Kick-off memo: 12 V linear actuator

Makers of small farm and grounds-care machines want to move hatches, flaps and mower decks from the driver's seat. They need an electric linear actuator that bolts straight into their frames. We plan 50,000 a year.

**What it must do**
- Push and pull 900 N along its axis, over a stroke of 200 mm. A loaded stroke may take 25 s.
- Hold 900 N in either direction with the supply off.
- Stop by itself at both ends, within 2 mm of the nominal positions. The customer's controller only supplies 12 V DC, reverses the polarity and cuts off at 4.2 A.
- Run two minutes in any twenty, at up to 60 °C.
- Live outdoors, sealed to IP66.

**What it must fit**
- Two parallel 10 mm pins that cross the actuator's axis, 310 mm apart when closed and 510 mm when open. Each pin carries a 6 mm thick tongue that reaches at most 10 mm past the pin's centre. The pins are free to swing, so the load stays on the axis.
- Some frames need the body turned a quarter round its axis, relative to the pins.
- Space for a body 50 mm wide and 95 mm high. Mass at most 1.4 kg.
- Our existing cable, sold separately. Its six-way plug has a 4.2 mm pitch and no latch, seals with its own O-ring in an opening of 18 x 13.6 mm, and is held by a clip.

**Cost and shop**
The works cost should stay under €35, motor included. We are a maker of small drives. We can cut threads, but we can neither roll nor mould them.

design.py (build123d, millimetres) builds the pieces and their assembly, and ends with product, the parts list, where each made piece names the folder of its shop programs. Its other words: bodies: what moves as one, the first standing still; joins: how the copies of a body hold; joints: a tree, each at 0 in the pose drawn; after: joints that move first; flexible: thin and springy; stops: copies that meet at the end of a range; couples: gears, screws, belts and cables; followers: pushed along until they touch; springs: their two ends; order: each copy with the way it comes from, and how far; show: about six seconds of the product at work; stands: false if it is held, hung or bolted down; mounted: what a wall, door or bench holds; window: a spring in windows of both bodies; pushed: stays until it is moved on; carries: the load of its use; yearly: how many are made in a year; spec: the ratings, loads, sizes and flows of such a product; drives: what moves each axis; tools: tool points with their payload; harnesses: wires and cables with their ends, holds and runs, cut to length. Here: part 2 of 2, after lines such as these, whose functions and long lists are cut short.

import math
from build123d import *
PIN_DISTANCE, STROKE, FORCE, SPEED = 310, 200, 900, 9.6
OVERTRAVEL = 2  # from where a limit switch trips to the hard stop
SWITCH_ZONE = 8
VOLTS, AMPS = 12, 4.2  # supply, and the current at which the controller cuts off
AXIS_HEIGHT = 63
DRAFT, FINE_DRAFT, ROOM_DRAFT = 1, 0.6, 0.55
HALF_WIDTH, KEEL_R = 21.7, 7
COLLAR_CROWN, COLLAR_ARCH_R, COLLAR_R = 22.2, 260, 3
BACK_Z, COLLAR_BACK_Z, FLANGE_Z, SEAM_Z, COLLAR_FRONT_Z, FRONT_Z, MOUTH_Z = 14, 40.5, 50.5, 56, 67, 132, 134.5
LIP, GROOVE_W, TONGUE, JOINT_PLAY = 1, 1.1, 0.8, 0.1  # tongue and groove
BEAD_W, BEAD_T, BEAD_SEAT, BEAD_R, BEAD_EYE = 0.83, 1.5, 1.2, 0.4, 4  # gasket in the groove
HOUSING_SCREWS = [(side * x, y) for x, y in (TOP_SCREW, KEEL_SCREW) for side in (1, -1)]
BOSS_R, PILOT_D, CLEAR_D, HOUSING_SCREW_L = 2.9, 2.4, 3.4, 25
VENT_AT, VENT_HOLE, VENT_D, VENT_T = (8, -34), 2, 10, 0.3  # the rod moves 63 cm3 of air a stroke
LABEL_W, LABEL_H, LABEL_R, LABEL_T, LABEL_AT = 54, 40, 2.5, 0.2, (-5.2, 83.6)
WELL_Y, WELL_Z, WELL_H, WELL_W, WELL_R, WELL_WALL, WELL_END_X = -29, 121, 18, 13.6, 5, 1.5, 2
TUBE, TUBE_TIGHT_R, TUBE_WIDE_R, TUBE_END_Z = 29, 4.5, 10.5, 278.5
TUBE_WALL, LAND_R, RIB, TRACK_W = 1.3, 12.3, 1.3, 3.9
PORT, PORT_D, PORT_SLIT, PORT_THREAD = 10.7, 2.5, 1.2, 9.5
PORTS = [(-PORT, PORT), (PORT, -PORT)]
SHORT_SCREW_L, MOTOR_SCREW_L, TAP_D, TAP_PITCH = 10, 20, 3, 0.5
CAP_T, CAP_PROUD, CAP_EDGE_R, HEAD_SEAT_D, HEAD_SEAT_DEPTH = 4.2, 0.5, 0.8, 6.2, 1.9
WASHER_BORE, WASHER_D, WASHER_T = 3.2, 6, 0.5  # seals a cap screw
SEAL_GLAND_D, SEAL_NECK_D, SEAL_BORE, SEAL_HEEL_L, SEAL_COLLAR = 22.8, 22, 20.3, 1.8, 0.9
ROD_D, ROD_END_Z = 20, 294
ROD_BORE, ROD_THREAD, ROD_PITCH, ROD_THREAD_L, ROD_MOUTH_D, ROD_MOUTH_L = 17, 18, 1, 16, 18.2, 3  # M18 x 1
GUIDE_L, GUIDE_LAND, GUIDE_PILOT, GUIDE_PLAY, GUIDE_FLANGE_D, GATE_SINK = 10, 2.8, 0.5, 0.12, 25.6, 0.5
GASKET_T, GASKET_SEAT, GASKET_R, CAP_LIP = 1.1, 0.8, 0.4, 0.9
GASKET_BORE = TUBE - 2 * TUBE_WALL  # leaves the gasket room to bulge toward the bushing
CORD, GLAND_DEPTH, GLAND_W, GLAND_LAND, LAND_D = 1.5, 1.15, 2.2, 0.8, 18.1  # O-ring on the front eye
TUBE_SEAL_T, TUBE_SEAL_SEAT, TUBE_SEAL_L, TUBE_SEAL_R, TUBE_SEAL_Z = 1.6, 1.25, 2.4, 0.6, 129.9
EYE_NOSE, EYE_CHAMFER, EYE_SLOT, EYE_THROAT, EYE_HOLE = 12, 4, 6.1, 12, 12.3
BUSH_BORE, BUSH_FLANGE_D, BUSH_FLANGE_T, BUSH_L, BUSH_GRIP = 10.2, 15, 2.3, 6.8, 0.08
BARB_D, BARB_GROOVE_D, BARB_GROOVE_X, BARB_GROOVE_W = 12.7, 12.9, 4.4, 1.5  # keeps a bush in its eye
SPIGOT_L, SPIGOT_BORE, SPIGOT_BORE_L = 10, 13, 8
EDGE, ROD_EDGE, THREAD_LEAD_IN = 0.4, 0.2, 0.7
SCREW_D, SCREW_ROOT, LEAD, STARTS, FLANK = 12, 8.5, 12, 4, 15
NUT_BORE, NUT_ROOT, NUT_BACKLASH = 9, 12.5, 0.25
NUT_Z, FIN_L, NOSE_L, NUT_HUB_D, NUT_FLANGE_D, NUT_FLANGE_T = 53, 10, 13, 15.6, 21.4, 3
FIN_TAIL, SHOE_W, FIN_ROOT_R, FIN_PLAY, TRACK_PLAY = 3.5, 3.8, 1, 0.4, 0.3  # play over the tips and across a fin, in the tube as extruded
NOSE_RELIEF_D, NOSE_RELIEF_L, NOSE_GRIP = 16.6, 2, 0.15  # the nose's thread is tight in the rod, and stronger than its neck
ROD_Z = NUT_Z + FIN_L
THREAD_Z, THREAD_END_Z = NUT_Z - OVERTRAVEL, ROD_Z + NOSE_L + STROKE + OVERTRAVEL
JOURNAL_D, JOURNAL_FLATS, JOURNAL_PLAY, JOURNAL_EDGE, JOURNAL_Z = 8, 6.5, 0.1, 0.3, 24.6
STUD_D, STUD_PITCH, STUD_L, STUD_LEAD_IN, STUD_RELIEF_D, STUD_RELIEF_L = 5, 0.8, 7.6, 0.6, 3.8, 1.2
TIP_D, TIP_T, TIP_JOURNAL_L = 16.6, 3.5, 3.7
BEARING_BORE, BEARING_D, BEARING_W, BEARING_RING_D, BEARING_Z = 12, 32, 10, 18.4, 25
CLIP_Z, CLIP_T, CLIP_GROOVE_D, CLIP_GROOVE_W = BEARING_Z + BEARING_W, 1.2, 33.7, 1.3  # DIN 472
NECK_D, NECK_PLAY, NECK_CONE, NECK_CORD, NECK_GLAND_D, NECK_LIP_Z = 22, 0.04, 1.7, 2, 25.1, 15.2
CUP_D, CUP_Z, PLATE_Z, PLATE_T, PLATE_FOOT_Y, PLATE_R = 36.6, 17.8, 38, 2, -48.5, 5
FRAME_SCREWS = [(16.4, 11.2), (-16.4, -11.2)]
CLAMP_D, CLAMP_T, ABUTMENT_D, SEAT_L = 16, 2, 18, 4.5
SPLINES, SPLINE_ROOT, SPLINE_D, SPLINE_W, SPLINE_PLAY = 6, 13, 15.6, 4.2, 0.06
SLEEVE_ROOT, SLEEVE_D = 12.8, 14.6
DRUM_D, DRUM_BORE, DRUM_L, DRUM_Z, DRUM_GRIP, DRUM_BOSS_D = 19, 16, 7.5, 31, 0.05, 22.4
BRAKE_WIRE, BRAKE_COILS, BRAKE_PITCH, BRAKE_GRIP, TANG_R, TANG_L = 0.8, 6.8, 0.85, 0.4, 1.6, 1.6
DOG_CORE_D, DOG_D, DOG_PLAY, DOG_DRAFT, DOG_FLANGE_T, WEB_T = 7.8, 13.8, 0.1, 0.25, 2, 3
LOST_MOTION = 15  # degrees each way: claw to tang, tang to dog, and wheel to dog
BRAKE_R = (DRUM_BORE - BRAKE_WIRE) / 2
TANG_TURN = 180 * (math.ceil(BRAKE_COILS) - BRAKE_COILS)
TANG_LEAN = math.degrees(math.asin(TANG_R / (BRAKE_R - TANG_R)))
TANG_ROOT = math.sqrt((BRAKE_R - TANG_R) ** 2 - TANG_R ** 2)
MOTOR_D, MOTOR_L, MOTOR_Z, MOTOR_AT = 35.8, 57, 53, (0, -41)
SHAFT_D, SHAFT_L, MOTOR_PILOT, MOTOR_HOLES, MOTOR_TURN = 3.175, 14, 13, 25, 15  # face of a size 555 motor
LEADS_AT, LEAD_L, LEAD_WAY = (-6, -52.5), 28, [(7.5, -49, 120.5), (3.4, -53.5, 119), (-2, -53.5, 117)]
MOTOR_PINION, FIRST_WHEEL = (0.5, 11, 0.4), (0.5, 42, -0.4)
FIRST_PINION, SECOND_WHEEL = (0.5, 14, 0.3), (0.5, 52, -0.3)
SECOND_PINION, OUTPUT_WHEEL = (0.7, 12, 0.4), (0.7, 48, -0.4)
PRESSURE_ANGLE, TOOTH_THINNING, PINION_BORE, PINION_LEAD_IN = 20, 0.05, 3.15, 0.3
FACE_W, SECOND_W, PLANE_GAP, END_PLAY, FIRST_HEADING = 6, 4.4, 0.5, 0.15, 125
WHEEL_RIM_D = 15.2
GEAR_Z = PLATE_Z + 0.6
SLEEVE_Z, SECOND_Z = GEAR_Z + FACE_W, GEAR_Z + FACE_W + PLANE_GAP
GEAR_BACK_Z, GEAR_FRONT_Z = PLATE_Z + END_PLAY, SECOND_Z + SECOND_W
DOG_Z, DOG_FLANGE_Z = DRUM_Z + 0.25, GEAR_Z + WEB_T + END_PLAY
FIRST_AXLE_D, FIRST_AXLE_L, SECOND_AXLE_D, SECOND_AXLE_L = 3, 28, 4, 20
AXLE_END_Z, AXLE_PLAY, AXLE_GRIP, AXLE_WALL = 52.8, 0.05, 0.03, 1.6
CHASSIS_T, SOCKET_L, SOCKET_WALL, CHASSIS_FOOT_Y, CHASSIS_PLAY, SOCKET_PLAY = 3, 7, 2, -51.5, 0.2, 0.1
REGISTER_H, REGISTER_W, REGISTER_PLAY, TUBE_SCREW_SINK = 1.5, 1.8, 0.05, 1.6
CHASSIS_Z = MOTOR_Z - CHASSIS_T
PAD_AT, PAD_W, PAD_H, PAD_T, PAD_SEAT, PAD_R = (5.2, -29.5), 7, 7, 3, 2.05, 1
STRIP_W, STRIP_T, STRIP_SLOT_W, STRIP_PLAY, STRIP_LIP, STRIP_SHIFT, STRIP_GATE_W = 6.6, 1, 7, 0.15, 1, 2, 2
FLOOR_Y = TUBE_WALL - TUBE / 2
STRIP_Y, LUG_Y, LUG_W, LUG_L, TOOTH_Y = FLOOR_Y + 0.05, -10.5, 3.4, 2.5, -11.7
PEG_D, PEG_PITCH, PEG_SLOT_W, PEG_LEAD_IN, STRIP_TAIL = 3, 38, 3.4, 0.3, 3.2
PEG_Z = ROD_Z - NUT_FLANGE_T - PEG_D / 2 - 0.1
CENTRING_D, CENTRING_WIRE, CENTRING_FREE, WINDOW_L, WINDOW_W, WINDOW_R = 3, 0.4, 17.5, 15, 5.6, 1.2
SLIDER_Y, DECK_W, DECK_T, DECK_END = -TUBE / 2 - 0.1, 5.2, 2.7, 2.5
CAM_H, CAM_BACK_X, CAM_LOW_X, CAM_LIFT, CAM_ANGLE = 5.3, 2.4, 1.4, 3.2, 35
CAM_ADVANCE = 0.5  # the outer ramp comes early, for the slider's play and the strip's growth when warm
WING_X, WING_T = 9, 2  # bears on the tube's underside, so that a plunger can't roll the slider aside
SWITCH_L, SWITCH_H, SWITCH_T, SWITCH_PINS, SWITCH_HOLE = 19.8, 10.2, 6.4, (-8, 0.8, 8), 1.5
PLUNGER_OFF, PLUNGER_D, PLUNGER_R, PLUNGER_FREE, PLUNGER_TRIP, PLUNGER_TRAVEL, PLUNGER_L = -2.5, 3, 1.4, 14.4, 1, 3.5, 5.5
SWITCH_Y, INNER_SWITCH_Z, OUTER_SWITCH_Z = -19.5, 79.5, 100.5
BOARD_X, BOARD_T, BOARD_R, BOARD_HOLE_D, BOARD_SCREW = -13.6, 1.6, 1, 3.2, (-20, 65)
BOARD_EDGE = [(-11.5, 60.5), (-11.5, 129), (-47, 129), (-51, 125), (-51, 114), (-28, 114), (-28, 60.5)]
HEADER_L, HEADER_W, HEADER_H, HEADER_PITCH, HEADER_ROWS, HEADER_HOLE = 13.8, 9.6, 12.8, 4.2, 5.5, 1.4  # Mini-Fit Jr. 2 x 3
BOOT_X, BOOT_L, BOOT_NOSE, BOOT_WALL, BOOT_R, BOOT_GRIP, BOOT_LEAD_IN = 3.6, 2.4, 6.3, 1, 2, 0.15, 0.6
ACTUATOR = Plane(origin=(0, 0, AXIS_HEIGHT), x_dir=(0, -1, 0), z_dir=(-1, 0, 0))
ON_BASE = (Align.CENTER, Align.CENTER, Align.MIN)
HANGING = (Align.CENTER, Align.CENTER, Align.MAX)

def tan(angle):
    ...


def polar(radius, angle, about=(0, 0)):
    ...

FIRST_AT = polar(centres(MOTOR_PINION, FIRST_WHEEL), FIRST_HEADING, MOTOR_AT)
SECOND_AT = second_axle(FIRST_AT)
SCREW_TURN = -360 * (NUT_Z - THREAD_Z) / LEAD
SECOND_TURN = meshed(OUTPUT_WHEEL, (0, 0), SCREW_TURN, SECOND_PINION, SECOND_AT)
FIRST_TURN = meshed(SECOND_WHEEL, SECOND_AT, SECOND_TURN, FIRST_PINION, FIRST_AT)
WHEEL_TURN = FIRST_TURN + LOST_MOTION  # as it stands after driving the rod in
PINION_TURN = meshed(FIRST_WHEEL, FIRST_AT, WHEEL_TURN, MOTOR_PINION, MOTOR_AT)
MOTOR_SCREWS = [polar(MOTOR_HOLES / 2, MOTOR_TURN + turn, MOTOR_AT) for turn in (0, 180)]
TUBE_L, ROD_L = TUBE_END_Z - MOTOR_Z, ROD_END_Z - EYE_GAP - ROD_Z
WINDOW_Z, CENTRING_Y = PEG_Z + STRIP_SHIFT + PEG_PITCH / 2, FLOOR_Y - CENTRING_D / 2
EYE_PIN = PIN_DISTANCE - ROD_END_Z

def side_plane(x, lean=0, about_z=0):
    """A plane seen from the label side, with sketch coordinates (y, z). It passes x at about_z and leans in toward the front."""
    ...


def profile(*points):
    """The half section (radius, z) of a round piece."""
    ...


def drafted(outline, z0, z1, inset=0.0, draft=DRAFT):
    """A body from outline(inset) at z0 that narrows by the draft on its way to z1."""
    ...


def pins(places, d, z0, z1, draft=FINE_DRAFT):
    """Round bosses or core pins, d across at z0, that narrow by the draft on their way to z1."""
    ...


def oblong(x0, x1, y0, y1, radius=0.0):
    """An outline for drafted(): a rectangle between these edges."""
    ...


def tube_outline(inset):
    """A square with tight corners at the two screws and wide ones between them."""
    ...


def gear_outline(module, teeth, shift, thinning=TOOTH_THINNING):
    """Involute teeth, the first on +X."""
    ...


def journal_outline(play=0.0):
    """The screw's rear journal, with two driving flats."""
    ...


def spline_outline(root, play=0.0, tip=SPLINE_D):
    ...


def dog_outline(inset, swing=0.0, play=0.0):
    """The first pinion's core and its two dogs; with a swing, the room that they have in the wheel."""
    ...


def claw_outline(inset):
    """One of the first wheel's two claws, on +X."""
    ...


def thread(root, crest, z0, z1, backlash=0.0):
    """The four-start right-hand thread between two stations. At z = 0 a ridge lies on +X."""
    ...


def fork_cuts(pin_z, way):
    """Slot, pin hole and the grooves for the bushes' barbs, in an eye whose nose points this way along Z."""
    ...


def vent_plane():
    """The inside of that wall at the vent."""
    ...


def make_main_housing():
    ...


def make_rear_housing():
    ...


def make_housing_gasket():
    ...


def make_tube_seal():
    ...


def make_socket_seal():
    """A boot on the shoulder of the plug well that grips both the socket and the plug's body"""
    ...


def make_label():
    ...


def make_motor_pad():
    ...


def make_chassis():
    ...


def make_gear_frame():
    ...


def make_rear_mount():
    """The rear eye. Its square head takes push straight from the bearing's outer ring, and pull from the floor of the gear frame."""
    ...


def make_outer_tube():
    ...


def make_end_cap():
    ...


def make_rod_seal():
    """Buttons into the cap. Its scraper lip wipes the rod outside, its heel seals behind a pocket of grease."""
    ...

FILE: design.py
def make_cap_gasket():
    with BuildPart() as gasket:
        with BuildSketch():
            add(tube_outline(CAP_LIP - CAP_PROUD + 0.05))
            Circle(GASKET_BORE / 2, mode=Mode.SUBTRACT)
            with Locations(*PORTS):
                Circle(WASHER_BORE / 2, mode=Mode.SUBTRACT)
        extrude(amount=GASKET_T)
        fillet([edge for face in gasket.faces().filter_by(Plane.XY) for edge in face.outer_wire().edges()], GASKET_R)
    return gasket.part


def make_rod_bushing():
    """Sits without play in the tube's mouth, guides the rod and centres the cap"""
    bore, flange, pilot, nose = (ROD_D + GUIDE_PLAY) / 2, GUIDE_FLANGE_D / 2, SEAL_GLAND_D / 2 - 0.05, GASKET_SEAT + GUIDE_PILOT
    lean = (GUIDE_L - GUIDE_LAND) * tan(DRAFT)
    with BuildPart() as bushing:
        revolve(profile((bore, nose), (bore, -GUIDE_LAND), (bore + lean, EDGE - GUIDE_L), (bore + lean + 0.2, -GUIDE_L), (LAND_R - lean - EDGE, -GUIDE_L),
                        (LAND_R - lean, EDGE - GUIDE_L), (LAND_R, -GUIDE_LAND), (LAND_R, 0), (flange, 0), (flange, GASKET_SEAT), (pilot, GASKET_SEAT),
                        (pilot, nose - 0.2), (pilot - 0.2, nose)), Axis.Z)
        with Locations((0, GATE_SINK - flange, 0)):  # keeps the gate's mark off the gasket
            Box(ROD_D, 1, GASKET_SEAT, align=(Align.CENTER, Align.MAX, Align.MIN), mode=Mode.SUBTRACT)
        lip_top = FLOOR_Y + STRIP_T + 2 * STRIP_PLAY + STRIP_LIP
        for side in (1, -1):  # keyed by the lips of the strip's slot
            notch = oblong(side * (LUG_W / 2 + 0.35), side * (STRIP_SLOT_W / 2 + STRIP_LIP + STRIP_PLAY), -TUBE / 2, lip_top + 0.05)
            add(drafted(notch, 0, -GUIDE_L, draft=-FINE_DRAFT), mode=Mode.SUBTRACT)
    return bushing.part


# ---------------------------------------------------------------- rod

def make_rod():
    r, mouth, tapped, bore = ROD_D / 2, ROD_MOUTH_D / 2, ROD_THREAD / 2, ROD_BORE / 2
    end = [(bore, ROD_THREAD_L), (tapped, ROD_THREAD_L), (tapped, ROD_MOUTH_L), (mouth, ROD_MOUTH_L), (mouth, EDGE), (mouth + ROD_EDGE, 0), (r - ROD_EDGE, 0), (r, ROD_EDGE)]
    with BuildPart() as rod:
        revolve(profile(*end, *[(x, ROD_L - z) for x, z in end[::-1]]), Axis.Z)
    return rod.part


def make_front_eye():
    r, spigot, groove, nose = ROD_D / 2, ROD_THREAD / 2, ROD_MOUTH_D / 2 - GLAND_DEPTH, EYE_PIN + EYE_NOSE
    land, gland = LAND_D / 2, -GLAND_LAND - GLAND_W
    with BuildPart() as eye:
        revolve(profile((0, -SPIGOT_L), (spigot - THREAD_LEAD_IN, -SPIGOT_L), (spigot, THREAD_LEAD_IN - SPIGOT_L), (spigot, gland), (groove, gland), (groove, -GLAND_LAND),
                        (land, -GLAND_LAND), (land, 0), (r - EDGE, 0), (r, EDGE), (r, nose - EYE_CHAMFER), (r - EYE_CHAMFER, nose), (0, nose)), Axis.Z)
        bore, floor = SPIGOT_BORE / 2, SPIGOT_BORE_L - SPIGOT_L  # room for the screw's tip
        revolve(profile((0, -SPIGOT_L), (bore, -SPIGOT_L), (bore, floor), (0, floor + bore * tan(20))), Axis.Z, mode=Mode.SUBTRACT)
        add(fork_cuts(EYE_PIN, 1), mode=Mode.SUBTRACT)
    return eye.part


def make_eye_bush():
    bore, seat, flange = BUSH_BORE / 2, (EYE_HOLE + BUSH_GRIP) / 2, BUSH_FLANGE_D / 2
    catch = BARB_GROOVE_X + BARB_GROOVE_W - ROD_D / 2 - 0.25
    with BuildPart() as bush:
        revolve(profile((bore, -BUSH_L), (seat - 0.25, -BUSH_L), (seat, 0.6 - BUSH_L), (seat, catch - 1.1), (BARB_D / 2, catch - 0.3), (BARB_D / 2, catch),
                        (seat, catch), (seat, 0), (flange, 0), (flange, BUSH_FLANGE_T), (bore + 0.08, BUSH_FLANGE_T)), Axis.Z)
        fillet(bush.edges().group_by(Axis.Z)[-1], 0.6)
    return bush.part


def long_fins():
    """They take the torque in the tube's tracks, and guide the rod by their flanks and tips."""
    with BuildSketch() as flat:
        Rectangle(2 * TUBE, TRACK_W - TRACK_PLAY, rotation=45)
        add(tube_outline(TUBE_WALL + FIN_PLAY / 2), mode=Mode.INTERSECT)
        fillet(flat.vertices(), EDGE)
    return flat.sketch


def fin_outline():
    """The nut's hub with its long fins, and two shoes that ride on the tube's lands. What guides has no draft."""
    with BuildSketch() as flat:
        Rectangle(2 * TUBE, SHOE_W, rotation=-45)
        Circle(LAND_R - FIN_PLAY / 2, mode=Mode.INTERSECT)
        fillet(flat.vertices(), EDGE)
        add(long_fins())
        Circle(NUT_HUB_D / 2)
        fillet([v for v in flat.vertices() if math.hypot(v.X, v.Y) < NUT_HUB_D / 2 + 0.01 and abs(v.Y) > 0.01], FIN_ROOT_R)
    return flat.sketch


def drive_nut_moulding(stock=0.0):
    """The finned nut before its two threads are cut"""
    flange_z, length = FIN_L - NUT_FLANGE_T, FIN_L + NOSE_L
    with BuildPart() as nut:
        extrude(fin_outline(), FIN_L)
        with BuildSketch():
            add(long_fins())
            Circle(NUT_HUB_D / 2, mode=Mode.SUBTRACT)  # the tails pass the stop sleeve
        extrude(amount=-FIN_TAIL)
        with BuildSketch(Plane.XY.offset(flange_z)):
            Circle(NUT_FLANGE_D / 2)
            Rectangle(LUG_W, -TOOTH_Y, align=(Align.CENTER, Align.MAX))  # the tooth that shifts the switch strip
        extrude(amount=NUT_FLANGE_T)
        add(pins([(0, 0)], ROD_THREAD + 2 * stock, length, FIN_L, -FINE_DRAFT if stock else 0))
    return nut.part


def make_drive_nut():
    length = FIN_L + NOSE_L
    with BuildPart() as nut:
        add(drive_nut_moulding())
        chamfer(nut.edges().sort_by(Axis.Z)[-1], THREAD_LEAD_IN)
        with BuildSketch(Plane.XY.offset(FIN_L)):
            Circle(ROD_D / 2)
            Circle(NOSE_RELIEF_D / 2, mode=Mode.SUBTRACT)
        extrude(amount=NOSE_RELIEF_L, mode=Mode.SUBTRACT)
        add(thread(NUT_BORE, NUT_ROOT, -1, length + 1, NUT_BACKLASH), mode=Mode.SUBTRACT)
    return nut.part


# ---------------------------------------------------------------- screw, brake and gears

def screw_end(shoulder, way, back):
    """Half section of a journal from back to shoulder, with its M5 stud beyond."""
    r, stud, relief = (JOURNAL_D - JOURNAL_PLAY) / 2, STUD_D / 2, STUD_RELIEF_D / 2
    steps = [(r, -JOURNAL_EDGE), (r - JOURNAL_EDGE, 0), (relief, 0), (relief, STUD_RELIEF_L), (stud, STUD_RELIEF_L),
             (stud, STUD_L - STUD_LEAD_IN), (stud - STUD_LEAD_IN, STUD_L), (0, STUD_L)]
    return profile((0, back), (r, back), *[(x, shoulder + way * z) for x, z in steps])


def make_lead_screw():
    length = THREAD_END_Z - THREAD_Z
    with BuildPart() as screw:
        revolve(screw_end(JOURNAL_Z - THREAD_Z, -1, 0), Axis.Z)
        Box(SCREW_D, JOURNAL_FLATS - JOURNAL_PLAY, 2 * THREAD_Z, mode=Mode.INTERSECT)
        add(thread(SCREW_ROOT, SCREW_D, 0, length))
        revolve(screw_end(length + TIP_JOURNAL_L, 1, length), Axis.Z)
    return screw.part


def make_tip_guide():
    with BuildPart() as guide:
        Cone(TIP_D / 2, TIP_D / 2 - TIP_T * tan(DRAFT), TIP_T, align=ON_BASE)
        chamfer(guide.edges().sort_by(Axis.Z)[-1], 0.8)
        add(pins([(0, 0)], JOURNAL_D + 0.1, 0, TIP_T), mode=Mode.SUBTRACT)
    return guide.part


def make_gear_bushing(stock=0.0):
    with BuildPart() as bushing:
        Cylinder(BEARING_BORE / 2 + stock, SEAT_L, align=HANGING)
        chamfer(bushing.edges().sort_by(Axis.Z)[0], EDGE)
        Cylinder(ABUTMENT_D / 2, GEAR_Z - CLIP_Z, align=ON_BASE)
        extrude(spline_outline(SPLINE_ROOT - SPLINE_PLAY), SLEEVE_Z - CLIP_Z)
        extrude(journal_outline(), THREAD_Z, both=True, mode=Mode.SUBTRACT)
    return bushing.part


def make_stop_sleeve():
    """Spaces the gear bushing from the thread and is the nut's inner hard stop."""
    with BuildPart() as sleeve:
        with BuildSketch():
            add(spline_outline(SLEEVE_ROOT, -0.1, SLEEVE_D))  # the output gear slips over it
            add(journal_outline(), mode=Mode.SUBTRACT)
        extrude(amount=THREAD_Z - SLEEVE_Z)
    return sleeve.part


def make_clamp_bushing(stock=0.0):
    with BuildPart() as bushing:
        Cylinder(BEARING_BORE / 2 + stock, SEAT_L, align=ON_BASE)
        chamfer(bushing.edges().sort_by(Axis.Z)[-1], EDGE)
        Cylinder(CLAMP_D / 2, CLAMP_T, align=HANGING)
        extrude(journal_outline(), BEARING_W, both=True, mode=Mode.SUBTRACT)
    return bushing.part


def make_brake_drum():
    """A hard ring, pressed into the gear frame, in which the brake spring grips."""
    with BuildPart() as drum:
        Cylinder((DRUM_D + DRUM_GRIP) / 2, DRUM_L, align=ON_BASE)
        Hole(DRUM_BORE / 2)
        chamfer(drum.edges().filter_by(GeomType.CIRCLE), EDGE)
    return drum.part


def make_brake_spring():
    """Wound larger than the drum's bore, with both tangs turned in. A dog of the first pinion stands between the tangs:
    whichever way the load turns it, it spreads the coils and locks. The first wheel's claws stand outside the tangs:
    whichever way the motor turns them, they draw the coils in, and the spring slips round with its preload only."""
    wrap, rise = 360 * BRAKE_COILS - 2 * TANG_LEAN, math.degrees(math.atan2(BRAKE_PITCH, 2 * math.pi * BRAKE_R))
    height, arcs = BRAKE_PITCH * wrap / 360, math.ceil(wrap / 120)
    with BuildPart() as spring:
        with BuildLine(mode=Mode.PRIVATE) as tang:
            leg = Line(polar(TANG_ROOT - TANG_L, -TANG_LEAN), polar(TANG_ROOT, -TANG_LEAN))
            TangentArc(leg @ 1, (BRAKE_R, 0), tangent=leg % 1)
        with BuildLine() as wire:
            first = tang.line.rotate(Axis.X, rise)
            arc = Helix(BRAKE_PITCH, height / arcs, BRAKE_R, mode=Mode.PRIVATE)
            add([*first.edges(), *(Location((0, 0, k * height / arcs), (0, 0, k * wrap / arcs)) * arc for k in range(arcs))])
            add((Location((0, 0, height), (0, 0, wrap)) * first.rotate(Axis.X, 180)).edges())
        path = wire.wire().rotate(Axis.Z, TANG_TURN + TANG_LEAN)
        with BuildSketch(Plane(origin=path @ 0, z_dir=path % 0)):
            Circle(BRAKE_WIRE / 2)
        sweep(path=path)
    return spring.part


def make_output_gear(stock=0.0):
    with BuildPart() as gear:
        with BuildSketch():
            add(gear_outline(*OUTPUT_WHEEL))
            add(spline_outline(SPLINE_ROOT - 2 * stock, 0.1), mode=Mode.SUBTRACT)
            with PolarLocations(11.3, SPLINES, start_angle=30):
                Circle(2, mode=Mode.SUBTRACT)
        extrude(amount=FACE_W)
    return gear.part


def make_second_gear(stock=0.0):
    """Wheel and pinion in one; the wheel's front face lies on z = 0."""
    with BuildPart() as gear:
        extrude(gear_outline(*SECOND_WHEEL), -SECOND_W)
        extrude(gear_outline(*SECOND_PINION), GEAR_BACK_Z - GEAR_FRONT_Z)
        Hole((SECOND_AXLE_D + AXLE_PLAY) / 2 - stock)
    return gear.part


def make_first_pinion(stock=0.0):
    """Teeth, flange and dogs in one; the dogs reach back from z = 0 through the first wheel into the brake spring."""
    with BuildPart() as pinion:
        extrude(gear_outline(*FIRST_PINION), GEAR_FRONT_Z - DOG_FLANGE_Z)
        Cylinder(DOG_D / 2, DOG_FLANGE_T, align=ON_BASE)
        add(drafted(dog_outline, 0, DOG_Z - DOG_FLANGE_Z, draft=DOG_DRAFT))
        Hole((FIRST_AXLE_D + AXLE_PLAY) / 2 - stock)
    return pinion.part


def make_first_wheel():
    """Swings on the first pinion's core: a claw takes the brake spring along, and the web drives both dogs."""
    with BuildPart() as wheel:
        extrude(gear_outline(*FIRST_WHEEL, 1.6 * TOOTH_THINNING), FACE_W)
        add(pins([(0, 0)], WHEEL_RIM_D, FACE_W, WEB_T, 2), mode=Mode.SUBTRACT)
        extrude(dog_outline(0, LOST_MOTION, DOG_PLAY), WEB_T, dir=(0, 0, 1), mode=Mode.SUBTRACT)
        for turn in (90, -90):
            add(drafted(claw_outline, 0, DOG_Z - GEAR_Z, draft=FINE_DRAFT), rotation=(0, 0, turn))
    return wheel.part


def make_motor_pinion():
    with BuildPart() as pinion:
        extrude(gear_outline(*MOTOR_PINION), FACE_W)
        Hole(PINION_BORE / 2)  # pressed on the motor's shaft
        chamfer(pinion.faces().sort_by(Axis.Z)[-1].inner_wires()[0].edges(), PINION_LEAD_IN)
    return pinion.part


# ---------------------------------------------------------------- limit switches and board

def make_switch_strip():
    """Lies flat, its first peg hole on the origin and its lug toward -X. With its tail on the chassis, both holes stand over the ends of the tube's slots."""
    lug = ROD_Z + STROKE - 2 * STRIP_SHIFT - PEG_Z
    with BuildPart() as strip:
        with BuildSketch():
            add(oblong(-lug - LUG_L - 0.5, STRIP_TAIL, -STRIP_W / 2, STRIP_W / 2, 1)(0))
            with Locations((0, 0), (-PEG_PITCH, 0)):
                Circle(PEG_D / 2 - 0.04, mode=Mode.SUBTRACT)
            with Locations((-STROKE / 2, -STRIP_W / 2)):  # keeps the gate's mark off the tube
                SlotCenterToCenter(STRIP_GATE_W + 2, 2 * GATE_SINK, mode=Mode.SUBTRACT)
        extrude(amount=STRIP_T)
        chamfer([hole.edge() for hole in strip.faces().sort_by(Axis.Z)[0].inner_wires()], PEG_LEAD_IN)
        extrude(oblong(-lug - LUG_L, -lug, -LUG_W / 2, LUG_W / 2, EDGE)(0), LUG_Y - STRIP_Y)
    return strip.part


def make_switch_slider():
    """Hangs under the tube by two pegs. The long one is the rear lug; the cam works both plungers, and the motor under cam and foot shuts it in."""
    lead = PLUNGER_D / 2 - PLUNGER_R + PLUNGER_R * tan(CAM_ANGLE / 2) - (CAM_LOW_X - BOARD_X - PLUNGER_FREE + PLUNGER_TRIP) / tan(CAM_ANGLE)
    near = INNER_SWITCH_Z - PLUNGER_OFF + lead - PEG_Z
    far = OUTER_SWITCH_Z + PLUNGER_OFF - lead - 2 * STRIP_SHIFT + CAM_ADVANCE - PEG_Z
    ramp, low, back = CAM_LIFT / tan(CAM_ANGLE), -CAM_LOW_X, -CAM_BACK_X
    with BuildPart() as slider:
        add(drafted(oblong(-PEG_PITCH - DECK_END, DECK_END, -DECK_W / 2, DECK_W / 2, 1), 0, -DECK_T))
        add(drafted(oblong(-far, -near, -WING_X, 0, 1), 0, -WING_T))
        with BuildSketch(Plane.XY.offset(-DECK_T)):
            Polygon((-near, back), (-near, low), (-near - ramp, low + CAM_LIFT), (ramp - far, low + CAM_LIFT), (-far, low), (-far, back), align=None)
        extrude(amount=-CAM_H, taper=FINE_DRAFT)
        add(drafted(oblong(-4, 0, -1, 1, EDGE), -DECK_T, -DECK_T - CAM_H))
        for x, top in ((0, LUG_Y), (-PEG_PITCH, STRIP_Y + STRIP_T + 0.1)):
            add(pins([(x, 0)], PEG_D, 0, top - SLIDER_Y, 0))
            chamfer(slider.edges(Select.LAST).sort_by(Axis.Z)[-1], 0.2)
        with Locations((-PEG_PITCH / 2, 0, 0)):
            Box(WINDOW_L, CENTRING_D + 0.3, SLIDER_Y - CENTRING_Y + CENTRING_D / 2 + 0.1, align=HANGING, mode=Mode.SUBTRACT)
    return slider.part


def make_centring_spring():
    with BuildPart() as spring:
        Cylinder(CENTRING_D / 2, WINDOW_L - STRIP_SHIFT, align=ON_BASE)
        Hole(CENTRING_D / 2 - CENTRING_WIRE)
    return spring.part


def on_board(y, z):
    """Board coordinates, from its screw hole, of a place in the actuator."""
    return BOARD_SCREW[1] - z, y - BOARD_SCREW[0]


def make_board():
    with BuildPart() as board:
        with BuildSketch() as flat:
            Polygon(*[on_board(*corner) for corner in BOARD_EDGE], align=None)
            fillet(flat.vertices(), BOARD_R)
            Circle(BOARD_HOLE_D / 2, mode=Mode.SUBTRACT)
            for z, way in ((INNER_SWITCH_Z, 1), (OUTER_SWITCH_Z, -1)):
                with Locations(*[on_board(SWITCH_Y, z - way * pin) for pin in SWITCH_PINS]):
                    Circle(SWITCH_HOLE / 2, mode=Mode.SUBTRACT)
            with Locations(on_board(WELL_Y, WELL_Z)):
                with GridLocations(HEADER_ROWS, HEADER_PITCH, 2, 3):
                    Circle(HEADER_HOLE / 2, mode=Mode.SUBTRACT)
        extrude(amount=BOARD_T, dir=(0, 0, 1))
    return board.part


# ---------------------------------------------------------------- bought parts

def make_switch_case():
    with BuildPart() as case:
        Box(SWITCH_L, SWITCH_T, SWITCH_H, align=ON_BASE)
        chamfer(case.edges().filter_by(Axis.Y), EDGE)
        with Locations((-4.75, 0, 2.9), (4.75, 0, 2.9)):
            Cylinder(2.35 / 2, SWITCH_T, rotation=(90, 0, 0), mode=Mode.SUBTRACT)
        add(pins([(PLUNGER_OFF, 0)], PLUNGER_D + 0.1, PLUNGER_FREE - PLUNGER_TRAVEL - PLUNGER_L, SWITCH_H, 0), mode=Mode.SUBTRACT)
        with Locations(*[(x, 0) for x in SWITCH_PINS]):
            Box(0.5, 1.2, 3.5, align=HANGING)
    return case.part


def make_switch_plunger():
    with BuildPart() as plunger:
        Cylinder(PLUNGER_D / 2, PLUNGER_L, align=HANGING)
        fillet(plunger.edges().sort_by(Axis.Z)[-1], PLUNGER_R)
    return plunger.part


def make_cable_socket():
    with BuildPart() as header:
        Box(HEADER_W, HEADER_L, HEADER_H, align=ON_BASE)
        fillet(header.edges().filter_by(Axis.Z), 0.5)
        with Locations((HEADER_W / 2, 0, HEADER_H - 3)):
            Box(2.8, 3.4, 2)  # the key
        with Locations((0, 0, 3)):
            with GridLocations(HEADER_PITCH, HEADER_PITCH, 2, 3):
                Box(3.7, 3.7, HEADER_H, align=ON_BASE, mode=Mode.SUBTRACT)
                Box(1.1, 1.1, 7, align=ON_BASE)
        with GridLocations(HEADER_ROWS, HEADER_PITCH, 2, 3):
            Box(0.9, 0.9, 3.5, align=HANGING)
    return header.part


def make_motor():
    with BuildPart() as motor:
        Cylinder(MOTOR_D / 2, MOTOR_L, align=HANGING)
        fillet(motor.edges().filter_by(GeomType.CIRCLE), 0.9)
        Cylinder(MOTOR_PILOT / 2, CHASSIS_T, align=ON_BASE)
        chamfer(motor.edges().sort_by(Axis.Z)[-1], EDGE)
        add(pins([(0, 0)], 10, -MOTOR_L - 2.5, -MOTOR_L, 0))  # rear bearing
        add(pins([(0, 0)], SHAFT_D + 0.04, -MOTOR_L, CHASSIS_T, 0), mode=Mode.SUBTRACT)
        add(pins([(MOTOR_HOLES / 2, 0), (-MOTOR_HOLES / 2, 0)], 3, -4, 0, 0), mode=Mode.SUBTRACT)
    return motor.part


def make_motor_shaft():
    with BuildPart() as shaft:
        add(pins([(0, 0)], SHAFT_D, 0.1 - MOTOR_L, SHAFT_L, 0))
        chamfer(shaft.edges().sort_by(Axis.Z)[-1], 0.3)
    return shaft.part


def make_bearing_ring(bore, outside):
    with BuildPart() as ring:
        Cylinder(outside / 2, BEARING_W, align=ON_BASE)
        Hole(bore / 2)
        chamfer([e for e in ring.edges().filter_by(GeomType.CIRCLE) if round(2 * e.radius) in (BEARING_BORE, BEARING_D)], 0.3)
    return ring.part


def make_circlip():
    r = CLIP_GROOVE_D / 2
    with BuildPart() as ring:
        with BuildSketch():
            Circle(r)
            with Locations((0, -0.6)):
                Circle(r - 2.6, mode=Mode.SUBTRACT)
            with Locations((5.8, -12.6), (-5.8, -12.6)):
                Circle(2.4)
                Circle(1.25, mode=Mode.SUBTRACT)  # for the pliers
            Rectangle(6.6, 2 * r, align=(Align.CENTER, Align.MAX), mode=Mode.SUBTRACT)
        extrude(amount=CLIP_T)
    return ring.part


def make_axle(d, length, lead):
    with BuildPart() as pin:
        with Locations((0, 0, lead)):
            Cylinder(d / 2, length - lead, align=ON_BASE)
        fillet(pin.edges().sort_by(Axis.Z)[-1], 0.08 * d)
        Cone(d / 2 - lead * tan(15), d / 2, lead, align=ON_BASE)
    return pin.part


def make_flange_nut():
    with BuildPart() as nut:
        revolve(profile((0, 0), (5.9, 0), (5.9, 1), (3.9, 1.8), (0, 1.8)), Axis.Z)
        with BuildSketch():
            RegularPolygon(4, 6, major_radius=False)
        extrude(amount=5)
        Hole(STUD_D / 2)
    return nut.part


def make_button_screw(length):
    with BuildPart() as screw:
        with BuildSketch(Plane.XZ):
            with BuildLine():
                Polyline((1.25, 1.65), (0, 1.65), (0, -length), (1.15, -length), (1.5, 0.35 - length), (1.5, 0), (2.85, 0), (2.85, 0.25))
                RadiusArc((2.85, 0.25), (1.25, 1.65), -2.6)
            make_face()
        revolve(axis=Axis.Z)
        with BuildSketch(Plane.XY.offset(0.5)):
            RegularPolygon(1, 6, major_radius=False)
        extrude(amount=2, mode=Mode.SUBTRACT)
    return screw.part


def make_tapping_screw(length):
    with BuildPart() as screw:
        revolve(profile((0, -length), (0.3, -length), (1.45, 2.3 - length), (1.45, 0), (2.75, 0), (2.75, 2.4), (0, 2.4)), Axis.Z)
        fillet(screw.edges().filter_by(GeomType.CIRCLE).sort_by(Axis.Z)[-1], 1)
        with BuildSketch(Plane.XY.offset(1)):
            Rectangle(2.8, 0.6)
            Rectangle(0.6, 2.8)
        extrude(amount=2, mode=Mode.SUBTRACT)
    return screw.part


def make_sealing_washer():
    with BuildPart() as washer:
        Cylinder(WASHER_D / 2, WASHER_T, align=ON_BASE)
        Hole(WASHER_BORE / 2)
    return washer.part


def make_vent():
    with BuildPart() as vent:
        Cylinder(VENT_D / 2, VENT_T, align=ON_BASE)
    return vent.part


def make_o_ring(bore, cord):
    with BuildPart() as ring:
        Torus((bore + cord) / 2, cord / 2)
    return ring.part


# ---------------------------------------------------------------- assembly

def at(z, place=(0, 0), turn=0, back=False):
    """The place of a piece at a station; back turns its Z toward the rear eye."""
    return ACTUATOR.location * Location((*place, z), (0, 0, turn)) * Rotation(180 if back else 0, 0, 0)


def point(x, y, z):
    return list(ACTUATOR.from_local_coords((x, y, z)))


def facing(x, y, z, side=1, turn=0):
    """The place of a piece whose Z points to the label side, or away from it."""
    return Location(point(x, y, z), (90 * side, 0, turn))


if __name__ == "__main__":
    eye_bush, flange_nut, switch_case, switch_plunger = make_eye_bush(), make_flange_nut(), make_switch_case(), make_switch_plunger()
    short_screw, motor_screw, sealing_washer = make_button_screw(SHORT_SCREW_L), make_button_screw(MOTOR_SCREW_L), make_sealing_washer()
    housing_screw = make_tapping_screw(HOUSING_SCREW_L)
    assembly = Compound(children=[
        at(0) * make_main_housing(),  # Main housing-1
        at(0) * make_rear_housing(),  # Rear housing-1
        at(SEAM_Z + TONGUE + (BEAD_SEAT - BEAD_T) / 2) * make_housing_gasket(),  # Housing gasket-1
        at(TUBE_SEAL_Z) * make_tube_seal(),  # Tube seal-1
        *[at(COLLAR_BACK_Z, place, back=True) * housing_screw for place in HOUSING_SCREWS],  # Housing screw
        at(0) * side_plane(HALF_WIDTH, DRAFT, SEAM_Z).location * Location(LABEL_AT) * make_label(),  # Label-1
        at(0) * vent_plane().location * make_vent(),  # Vent-1
        at(0) * make_chassis(),  # Chassis-1
        at(0) * make_gear_frame(),  # Gear frame-1
        at(0) * make_rear_mount(),  # Rear mount-1
        at(NECK_LIP_Z + NECK_CORD / 2 + 0.1) * make_o_ring(NECK_D - 0.5, NECK_CORD),  # Mount O-ring-1
        *[at(MOTOR_Z, place) * short_screw for place in FRAME_SCREWS],  # Chassis screw
        facing(BOARD_X - BOARD_T, *BOARD_SCREW, side=-1) * short_screw,  # Board screw-1
        at(MOTOR_Z) * make_outer_tube(),  # Outer tube-1
        *[at(CHASSIS_Z + TUBE_SCREW_SINK, place, back=True) * short_screw for place in PORTS],  # Tube screw
        *[at(TUBE_END_Z + CAP_T - HEAD_SEAT_DEPTH + WASHER_T, place) * short_screw for place in PORTS],  # Tube screw
        *[at(TUBE_END_Z + CAP_T - HEAD_SEAT_DEPTH, place) * sealing_washer for place in PORTS],  # Sealing washer
        at(TUBE_END_Z) * make_end_cap(),  # End cap-1
        at(TUBE_END_Z + (GASKET_SEAT - GASKET_T) / 2) * make_cap_gasket(),  # Cap gasket-1
        at(TUBE_END_Z) * make_rod_bushing(),  # Rod bushing-1
        at(TUBE_END_Z + CAP_T) * make_rod_seal(),  # Rod seal-1

        at(ROD_Z) * make_rod(),  # Rod-1
        at(ROD_END_Z) * make_front_eye(),  # Front eye-1
        at(ROD_END_Z - GLAND_LAND - GLAND_W / 2) * make_o_ring(15.5, CORD),  # Eye O-ring-1
        *[facing(side * ROD_D / 2, 0, z, side) * eye_bush for z in (0, PIN_DISTANCE) for side in (1, -1)],  # Eye bush
        at(NUT_Z) * make_drive_nut(),  # Drive nut-1
        at(THREAD_Z, turn=SCREW_TURN) * make_lead_screw(),  # Lead screw-1
        at(THREAD_END_Z) * make_tip_guide(),  # Tip guide-1
        at(BEARING_Z - CLAMP_T, back=True) * flange_nut,  # Lock nut-1
        at(THREAD_END_Z + TIP_JOURNAL_L) * flange_nut,  # Lock nut-2
        at(CLIP_Z, turn=SCREW_TURN) * make_gear_bushing(),  # Gear bushing-1
        at(SLEEVE_Z, turn=SCREW_TURN) * make_stop_sleeve(),  # Stop sleeve-1
        at(BEARING_Z, turn=SCREW_TURN) * make_clamp_bushing(),  # Clamp bushing-1
        at(DRUM_Z, FIRST_AT) * make_brake_drum(),  # Brake drum-1
        at(DRUM_Z + 1, FIRST_AT, FIRST_TURN) * make_brake_spring(),  # Brake spring-1
        at(BEARING_Z) * make_bearing_ring(BEARING_BORE, BEARING_RING_D),  # Bearing inner ring-1
        at(BEARING_Z) * make_bearing_ring(BEARING_RING_D + 0.1, BEARING_D),  # Bearing outer ring-1
        at(CLIP_Z) * make_circlip(),  # Circlip-1
        at(GEAR_Z, turn=SCREW_TURN) * make_output_gear(),  # Output gear-1
        at(GEAR_FRONT_Z, SECOND_AT, SECOND_TURN) * make_second_gear(),  # Second gear-1
        at(DOG_FLANGE_Z, FIRST_AT, FIRST_TURN) * make_first_pinion(),  # First pinion-1
        at(GEAR_Z, FIRST_AT, WHEEL_TURN) * make_first_wheel(),  # First wheel-1
        at(AXLE_END_Z - FIRST_AXLE_L, FIRST_AT) * make_axle(FIRST_AXLE_D, FIRST_AXLE_L, 0.5),  # First axle-1
        at(AXLE_END_Z - SECOND_AXLE_L, SECOND_AT) * make_axle(SECOND_AXLE_D, SECOND_AXLE_L, 0.63),  # Second axle-1
        at(MOTOR_Z - SHAFT_L, MOTOR_AT, PINION_TURN) * make_motor_pinion(),  # Motor pinion-1
        at(MOTOR_Z, MOTOR_AT, MOTOR_TURN, back=True) * make_motor(),  # Motor-1
        at(MOTOR_Z, MOTOR_AT, back=True) * make_motor_shaft(),  # Motor shaft-1
        *[at(PLATE_Z - PLATE_T, place, back=True) * motor_screw for place in MOTOR_SCREWS],  # Motor screw
        at(MOTOR_Z + MOTOR_L, PAD_AT) * make_motor_pad(),  # Motor pad-1
        Location(point(0, STRIP_Y, PEG_Z)) * make_switch_strip(),  # Switch strip-1
        Location(point(0, SLIDER_Y, PEG_Z)) * make_switch_slider(),  # Switch slider-1
        at(WINDOW_Z - WINDOW_L / 2, (0, CENTRING_Y)) * make_centring_spring(),  # Centring spring-1
        facing(BOARD_X - BOARD_T, *BOARD_SCREW) * make_board(),  # Board-1
        facing(BOARD_X, WELL_Y, WELL_Z) * make_cable_socket(),  # Cable socket-1
        facing(BOOT_X, WELL_Y, WELL_Z) * make_socket_seal(),  # Socket seal-1
        facing(BOARD_X, SWITCH_Y, INNER_SWITCH_Z) * switch_case,  # Limit switch-1
        facing(BOARD_X, SWITCH_Y, OUTER_SWITCH_Z, turn=180) * switch_case,  # Limit switch-2
        facing(BOARD_X + PLUNGER_FREE - PLUNGER_TRIP, SWITCH_Y, INNER_SWITCH_Z - PLUNGER_OFF) * switch_plunger,  # Switch plunger-1
        facing(BOARD_X + PLUNGER_FREE, SWITCH_Y, OUTER_SWITCH_Z + PLUNGER_OFF) * switch_plunger,  # Switch plunger-2
    ])

FRONT, REAR, NEAR, FAR, BELOW = [-1, 0, 0], [1, 0, 0], [0, -1, 0], [0, 1, 0], [0, 0, -1]
MOTOR_NAME = "brushed DC motor 555 with bonded neodymium magnets, 12 V, 3570 rpm free, 0.085 N m at 2730 rpm, 3.2 A, with 110 C thermal cut-out, suppression capacitors and leads"
SWITCH_NAME = "snap-action changeover microswitch 19.8 x 10.2 x 6.4, cam plunger with 2.5 mm overtravel, board pins, 5 A 30 V DC, 2.5 N"
BLACK, NATURAL = "#1c1c1e plastic", "white plastic"


def screw_thread(male, d, pitch, z0, z1, place=(0, 0)):
    return {"male": male, "d": d, "pitch": pitch, "from": [*place, z0], "to": [*place, z1]}


def put(copies, way=None, travel=0, **more):
    return {"put": copies.split(", "), **({"from": way, "travel": travel} if way else {}), **more}


def turning(name, place):
    return {"name": name, "type": "hinge", "on": "frame", "moves": name, "at": point(*place, GEAR_Z), "axis": FRONT}


product = {
    "name": "Electric linear actuator, 12 V, 900 N, 200 mm stroke",
    "yearly": 50000,
    "pieces": {
        "Main housing": {"folder": "main_housing", "material": "PA6-GF30", "finish": BLACK},
        "Rear housing": {"folder": "rear_housing", "material": "PA6-GF30", "finish": BLACK},
        "Housing gasket": {"folder": "housing_gasket", "material": "rubber NBR", "finish": "black rubber"},
        "Tube seal": {"folder": "tube_seal", "material": "rubber NBR", "finish": "black rubber"},
        "Socket seal": {"folder": "socket_seal", "material": "rubber NBR", "finish": "black rubber"},
        "Label": {"folder": "label", "material": "PET", "finish": "#d8dade plastic"},
        "Chassis": {"folder": "chassis", "material": "aluminium A380", "finish": "aluminium"},
        "Gear frame": {"folder": "gear_frame", "material": "aluminium A380", "finish": "aluminium"},
        "Rear mount": {"folder": "rear_mount", "material": "stainless steel 304", "finish": "stainless steel"},
        "Outer tube": {"folder": "outer_tube", "material": "aluminium 6063-T6", "finish": "anodised aluminium",
                       "threads": [screw_thread(False, 3, 0.5, z, z + way * PORT_THREAD, place) for z, way in ((0, 1), (TUBE_L, -1)) for place in PORTS]},
        "End cap": {"folder": "end_cap", "material": "PA6-GF30", "finish": BLACK},
        # The cap gasket is of 40 Shore A, as a harder one would bow the cap open between its two screws
        "Cap gasket": {"folder": "cap_gasket", "material": "rubber NBR", "finish": "black rubber"},
        "Rod seal": {"folder": "rod_seal", "material": "rubber CR", "finish": "black rubber"},
        "Rod bushing": {"folder": "rod_bushing", "material": "acetal (POM)", "finish": NATURAL},
        "Rod": {"folder": "rod", "material": "stainless steel 304", "finish": "polished stainless steel",
                "threads": [screw_thread(False, ROD_THREAD, ROD_PITCH, z + way * ROD_MOUTH_L, z + way * ROD_THREAD_L) for z, way in ((0, 1), (ROD_L, -1))]},
        "Front eye": {"folder": "front_eye", "material": "stainless steel 304", "finish": "stainless steel",
                      "threads": [screw_thread(True, ROD_THREAD, ROD_PITCH, -GLAND_LAND - GLAND_W, -SPIGOT_L)]},
        "Eye bush": {"folder": "eye_bush", "material": "PA6", "finish": BLACK},
        "Drive nut": {"folder": "drive_nut", "material": "acetal (POM)", "finish": NATURAL,
                      "threads": [screw_thread(True, ROD_THREAD, ROD_PITCH, FIN_L + NOSE_RELIEF_L, FIN_L + NOSE_L)]},
        "Lead screw": {"folder": "lead_screw", "material": "steel C45", "finish": "steel",
                       "threads": [screw_thread(True, STUD_D, STUD_PITCH, z + way * STUD_RELIEF_L - THREAD_Z, z + way * STUD_L - THREAD_Z)
                                   for z, way in ((JOURNAL_Z, -1), (THREAD_END_Z + TIP_JOURNAL_L, 1))]},
        "Tip guide": {"folder": "tip_guide", "material": "acetal (POM)", "finish": NATURAL},
        "Gear bushing": {"folder": "gear_bushing", "material": "sintered steel", "finish": "steel"},
        "Clamp bushing": {"folder": "clamp_bushing", "material": "sintered steel", "finish": "steel"},
        "Stop sleeve": {"folder": "stop_sleeve", "material": "sintered steel", "finish": "steel"},
        "Brake drum": {"folder": "brake_drum", "material": "bearing steel 100Cr6", "finish": "steel"},
        "Brake spring": {"folder": "brake_spring", "material": "spring steel", "finish": "spring steel"},
        "Output gear": {"folder": "output_gear", "material": "sintered steel", "finish": "steel"},
        "Second gear": {"folder": "second_gear", "material": "sintered steel", "finish": "steel"},
        "First pinion": {"folder": "first_pinion", "material": "alloy steel 42CrMo4", "finish": "steel"},
        "First wheel": {"folder": "first_wheel", "material": "acetal (POM)", "finish": NATURAL},
        "Motor pinion": {"folder": "motor_pinion", "material": "brass C360", "finish": "brass"},
        "Motor pad": {"folder": "motor_pad", "material": "foam", "finish": "black foam"},
        "Switch strip": {"folder": "switch_strip", "material": "acetal (POM)", "finish": NATURAL},
        "Switch slider": {"folder": "switch_slider", "material": "acetal (POM)", "finish": NATURAL},
        "Centring spring": {"folder": "centring_spring", "material": "stainless steel 304", "finish": "stainless steel"},
        "Board": {"folder": "board", "material": "FR4", "finish": "green"},
        "Motor": {"bought": MOTOR_NAME, "material": "steel", "finish": "zinc steel", "grams": 215,
                  "threads": [screw_thread(False, 3, 0.5, 0, -4, (side * MOTOR_HOLES / 2, 0)) for side in (1, -1)]},
        "Motor shaft": {"bought": MOTOR_NAME, "material": "steel", "finish": "steel", "grams": 5},
        "Limit switch": {"bought": SWITCH_NAME, "material": "pbt", "finish": "black plastic", "grams": 1.4},
        "Switch plunger": {"bought": SWITCH_NAME, "material": "pbt", "finish": "red plastic", "grams": 0.05},
        "Cable socket": {"bought": "Mini-Fit Jr. header 5566-06A, 2 x 3, upright, 9 A", "material": "PA6", "finish": "black plastic", "grams": 2},
        "Bearing inner ring": {"bought": "BEARING 6201"},
        "Bearing outer ring": {"bought": "BEARING 6201"},
        "Circlip": {"bought": "bore circlip DIN 472 32 x 1.2, groove 33.7 x 1.3", "material": "spring steel", "finish": "blackened spring steel", "grams": 2.3, "flexible": True},
        "First axle": {"bought": "hardened dowel pin 3 m6 x 28, steel, ISO 8734", "material": "steel", "finish": "steel", "grams": 1.5},
        "Second axle": {"bought": "hardened dowel pin 4 m6 x 20, steel, ISO 8734", "material": "steel", "finish": "steel", "grams": 2},
        "Lock nut": {"bought": "serrated flange nut M5, class 8, zinc plated, DIN 6923", "material": "steel", "finish": "zinc steel", "grams": 2.1,
                     "threads": [screw_thread(False, STUD_D, STUD_PITCH, 0, 5)]},
        "Housing screw": {"bought": "TAPPING 2.9x25", "material": "stainless steel 304", "finish": "stainless steel"},
        # All M3 screws have a locking patch on their threads
        "Chassis screw": {"bought": "ISO7380 M3x10", "material": "stainless steel 304", "finish": "stainless steel"},
        "Board screw": {"bought": "ISO7380 M3x10", "material": "stainless steel 304", "finish": "stainless steel"},
        "Tube screw": {"bought": "ISO7380 M3x10", "material": "stainless steel 304", "finish": "stainless steel"},
        "Motor screw": {"bought": "ISO7380 M3x20"},
        "Sealing washer": {"bought": "plastic washer M3, 3.2 x 6 x 0.5, nylon, DIN 433", "material": "PA6", "finish": "black plastic", "grams": 0.01},
        "Mount O-ring": {"bought": "ORING 21.5x2"},
        "Vent": {"bought": "heat-weldable ePTFE vent membrane 10 x 0.3 on a polyamide fleece, IP67", "material": "PTFE", "finish": NATURAL, "grams": 0.02},
        "Eye O-ring": {"bought": "ORING 15.5x1.5"},
    },
    "bodies": {
        "frame": ["Rear mount-1"],
        "rod": ["Rod-1", "Drive nut-1", "Front eye-1", "Eye O-ring-1", "Eye bush-3", "Eye bush-4"],
        # The tip guide is free to turn on its journal
        "screw": ["Lead screw-1", "Stop sleeve-1", "Gear bushing-1", "Clamp bushing-1", "Bearing inner ring-1", "Output gear-1", "Tip guide-1", "Lock nut-1", "Lock nut-2"],
        "second gear": ["Second gear-1"],
        "first gear": ["First pinion-1", "First wheel-1", "Brake spring-1"],
        "rotor": ["Motor shaft-1", "Motor pinion-1"],
        "strip": ["Switch strip-1", "Switch slider-1"],
        "inner plunger": ["Switch plunger-1"],
        "outer plunger": ["Switch plunger-2"],
    },
    "joins": [
        ["First axle-1", "Gear frame-1", "press"], ["Second axle-1", "Gear frame-1", "press"], ["Circlip-1", "Gear frame-1", "snap"],
        ["Eye bush-1", "Rear mount-1", "press"], ["Eye bush-2", "Rear mount-1", "press"],  # each bush also snaps its barb into a groove
        ["Eye bush-3", "Front eye-1", "press"], ["Eye bush-4", "Front eye-1", "press"],
        ["Brake drum-1", "Gear frame-1", "press"], ["Motor pinion-1", "Motor shaft-1", "press"],
        ["Switch slider-1", "Switch strip-1", "press"], ["Tube seal-1", "Main housing-1", "press"], ["Socket seal-1", "Main housing-1", "press"],
        ["Label-1", "Main housing-1", "glue"], ["Motor pad-1", "Motor-1", "glue"], ["Vent-1", "Rear housing-1", "weld"], ["Rod seal-1", "End cap-1", "snap"],
        ["Output gear-1", "Gear bushing-1", "glue"],  # the splines carry the torque; retaining compound takes up their play
        ["Front eye-1", "Rod-1", "glue"], ["Lock nut-1", "Lead screw-1", "glue"], ["Lock nut-2", "Lead screw-1", "glue"],  # thread locker
        ["Limit switch-1", "Board-1", "solder"], ["Limit switch-2", "Board-1", "solder"], ["Cable socket-1", "Board-1", "solder"],
    ],
    "joints": [
        {"name": "stroke", "type": "slide", "on": "frame", "moves": "rod", "at": point(0, 0, TUBE_END_Z), "axis": FRONT, "range": [0, STROKE]},
        turning("screw", (0, 0)), turning("second gear", SECOND_AT), turning("first gear", FIRST_AT), turning("rotor", MOTOR_AT),
        {"name": "strip", "type": "slide", "on": "frame", "moves": "strip", "at": point(0, STRIP_Y, WINDOW_Z), "axis": FRONT,
         "range": [-OVERTRAVEL, 2 * STRIP_SHIFT + OVERTRAVEL]},
        {"name": "inner switch", "type": "slide", "on": "frame", "moves": "inner plunger", "axis": FAR, "range": [-PLUNGER_TRIP, PLUNGER_TRAVEL - PLUNGER_TRIP],
         "at": point(BOARD_X + SWITCH_H, SWITCH_Y, INNER_SWITCH_Z - PLUNGER_OFF)},
        {"name": "outer switch", "type": "slide", "on": "frame", "moves": "outer plunger", "axis": FAR, "range": [0, PLUNGER_TRAVEL],
         "at": point(BOARD_X + SWITCH_H, SWITCH_Y, OUTER_SWITCH_Z + PLUNGER_OFF)},
    ],
    "stops": [{"joint": "stroke", "at": -OVERTRAVEL, "between": ["Drive nut-1", "Stop sleeve-1"]},
              {"joint": "stroke", "at": STROKE + OVERTRAVEL, "between": ["Drive nut-1", "Tip guide-1"]}],
    "couples": [
        {"follows": "screw", "drive": "stroke", "ratio": -360 / LEAD, "starts": STARTS, "between": ["Lead screw-1", "Drive nut-1"]},
        {"follows": "second gear", "drive": "screw", "ratio": -OUTPUT_WHEEL[1] / SECOND_PINION[1], "between": ["Second gear-1", "Output gear-1"]},
        {"follows": "first gear", "drive": "second gear", "ratio": -SECOND_WHEEL[1] / FIRST_PINION[1], "between": ["First pinion-1", "Second gear-1"]},
        {"follows": "rotor", "drive": "first gear", "ratio": -FIRST_WHEEL[1] / MOTOR_PINION[1], "between": ["Motor pinion-1", "First wheel-1"]},
    ],
    # Between the ends of the stroke the spring brings the strip back to its middle, where neither switch is pressed
    "followers": [{"joint": "strip", "between": ["Switch strip-1", "Drive nut-1"], "pushed": True},
                  {"joint": "inner switch", "between": ["Switch plunger-1", "Switch slider-1"], "toward": -1},
                  {"joint": "outer switch", "between": ["Switch plunger-2", "Switch slider-1"], "toward": -1}],
    "springs": [{"copy": "Centring spring-1", "window": True, "from": ["frame", point(0, CENTRING_Y, WINDOW_Z - WINDOW_L / 2)],
                 "to": ["strip", point(0, CENTRING_Y, WINDOW_Z + WINDOW_L / 2 - STRIP_SHIFT)]}],
    # 0.085 N m x 56.7 x 0.8 for the gears, less 0.21 N m of brake drag, leaves 3.65 N m at the screw, out and in alike.
    # 900 N takes 2.55 N m at a friction of 0.12 in nut and guides, and 3.25 N m at 0.2; greased, 4.2 A gives 1780 N.
    # 2730 rpm gives 9.6 mm/s, and 3570 rpm 12.6 mm/s. The duty is 2 minutes in 20.
    # Brake, in push and pull: 900 N puts 0.08 N m on the first pinion and 610 MPa on a tang. The spring's preload of 0.014 N m,
    # over 6.7 coils, holds 0.25 N m at a friction of 0.07 and 0.9 N m at 0.1. Lowering 900 N rubs 125 J into drum and frame.
    "drives": [{"joint": "stroke", "by": ["Motor-1", "Motor shaft-1"], "rated": FORCE, "peak": 1500, "speed": SPEED, "brake": True}],
    "tools": [{"on": "Front eye-1", "at": point(0, 0, PIN_DISTANCE), "payload_kg": round(FORCE / 9.81)}],
    # Supply: one rail, 12 V and up to 3.2 A at full load, from the outside controller, which reverses it, cuts off at 4.2 A and holds fuse and stop button.
    # It enters at pins 6 and 3 of the cable socket and reaches the motor through both limit switches on the board and the two leads below.
    # Plus on pin 6 turns the motor clockwise, seen on its shaft, and runs the rod out. The brake is mechanical, and this version has no encoder.
    "harnesses": [{"name": "Motor leads", "after": "Board screw-1",
                   "ends": {"board": {"board": "Board-1", "ref": "J2"},
                            "motor": {"on": "Motor-1", "by": "lead", "at": point(*LEADS_AT, MOTOR_Z + MOTOR_L), "out": FRONT, "row": BELOW}},
                   "runs": [["board", LEAD_L, *[point(*place) for place in LEAD_WAY], "motor"]],
                   "wires": [["M+", "board.2", "motor.1", "AWG22 PTFE red", AMPS], ["M-", "board.1", "motor.2", "AWG22 PTFE black", AMPS]]}],
    # Brake, gears, screw and seals are greased as they go in
    "order": [
        put("Gear frame-1"),
        put("Brake drum-1", FRONT, 25),
        put("First axle-1, Second axle-1", FRONT, 30),
        put("Rear mount-1", FRONT, 70),
        {"group": "screw unit", "steps": [
            put("Lead screw-1"), put("Stop sleeve-1", REAR, 40), put("Gear bushing-1", REAR, 32),
            put("Bearing inner ring-1, Bearing outer ring-1", REAR, 25), put("Clamp bushing-1", REAR, 20), put("Lock nut-1", REAR, 10)]},
        put("@screw unit", FRONT, 40),
        put("Circlip-1", FRONT, 260),
        put("Output gear-1", FRONT, 260),
        # The tangs fit only astride a dog. Turning the wheel draws the spring into the drum's chamfer, at any angle.
        {"group": "first gear", "steps": [put("First pinion-1"), put("First wheel-1", REAR, 20), put("Brake spring-1", REAR, 12)]},
        put("@first gear", FRONT, 260),
        put("Second gear-1", FRONT, 260),
        put("Drive nut-1", FRONT, 240, lead=LEAD, at=point(0, 0, NUT_Z)),
        put("Tip guide-1", FRONT, 15),
        put("Lock nut-2", FRONT, 10),
        put("Rod-1", FRONT, 235),
        {"group": "tube unit", "steps": [put("Chassis-1"), put("Outer tube-1", FRONT, 20), put("Tube screw-1, Tube screw-2", REAR, 25),
                                         put("Switch strip-1", FRONT, 230)]},
        put("@tube unit", FRONT, 265),
        put("Chassis screw-1, Chassis screw-2", FRONT, 260),
        # The long peg picks the strip up at its stop and draws it on until the spring drops into the tube's window.
        {"group": "slider", "steps": [put("Switch slider-1"), put("Centring spring-1", [0, 0, 1], 10)]},
        {"put": ["@slider"], "from": BELOW, "travel": 50},
        {"group": "motor", "steps": [put("Motor-1, Motor shaft-1"), put("Motor pinion-1", REAR, 10), put("Motor pad-1", FRONT, 10)]},
        {"put": ["@motor"], "path": [[-16, 0, 0], [0, 0, -50]]},
        put("Motor screw-1, Motor screw-2", REAR, 70),
        {"group": "board", "steps": [put("Board-1"), put("Limit switch-1, Switch plunger-1", NEAR, 10), put("Limit switch-2, Switch plunger-2", NEAR, 10),
                                     put("Cable socket-1", NEAR, 20)]},
        put("@board", FAR, 30),
        put("Board screw-1", FAR, 20),
        {"group": "main housing", "steps": [put("Main housing-1"), put("Tube seal-1", REAR, 85), put("Housing gasket-1", REAR, 10)]},
        put("@main housing", FRONT, 245),
        put("Mount O-ring-1", REAR, 35),
        {"group": "rear housing", "steps": [put("Rear housing-1"), put("Vent-1", FRONT, 45)]},
        put("@rear housing", REAR, 72),
        put("Housing screw-1, Housing screw-2, Housing screw-3, Housing screw-4", REAR, 55),
        put("Socket seal-1", NEAR, 28),
        put("Rod bushing-1", FRONT, 30),
        {"group": "cap", "steps": [put("End cap-1"), put("Rod seal-1", FRONT, 10), put("Cap gasket-1", REAR, 10)]},
        put("@cap", FRONT, 20),
        put("Sealing washer-1, Sealing washer-2", FRONT, 20),
        put("Tube screw-3, Tube screw-4", FRONT, 25),
        {"group": "front eye", "steps": [put("Front eye-1"), put("Eye O-ring-1", REAR, 15)]},
        # The rod stays tight on the nut's shoulder. The eye is run home, turned back by less than half a turn until
        # both eyes lie on the parallel pins of a jig, and left there while its high-strength thread locker sets.
        put("@front eye", FRONT, 15),
        put("Eye bush-1, Eye bush-3", NEAR, 25),
        put("Eye bush-2, Eye bush-4", FAR, 25),
        put("Label-1", NEAR, 10),
    ],
    "show": [{"move": {"stroke": to}, "seconds": seconds, "steady": True}
             for to, seconds in ((STROKE - SWITCH_ZONE, 2), (STROKE, 1.2), (SWITCH_ZONE, 2), (0, 1.2))],
    "stands": False,
    "mounted": ["Rear mount-1"],  # it hangs between two pins and can swing on them
    "carries": [{"on": ["Front eye-1"], "newtons": FORCE, "way": REAR}, {"on": ["Front eye-1"], "newtons": FORCE, "way": FRONT}],
    "spec": {"size": [PIN_DISTANCE + 2 * EYE_NOSE, 2 * HALF_WIDTH, AXIS_HEIGHT + COLLAR_CROWN],
             "grams": 1200,
             "volts": VOLTS, "watts": round(VOLTS * AMPS), "ip": 66, "use": "outdoor"},
}
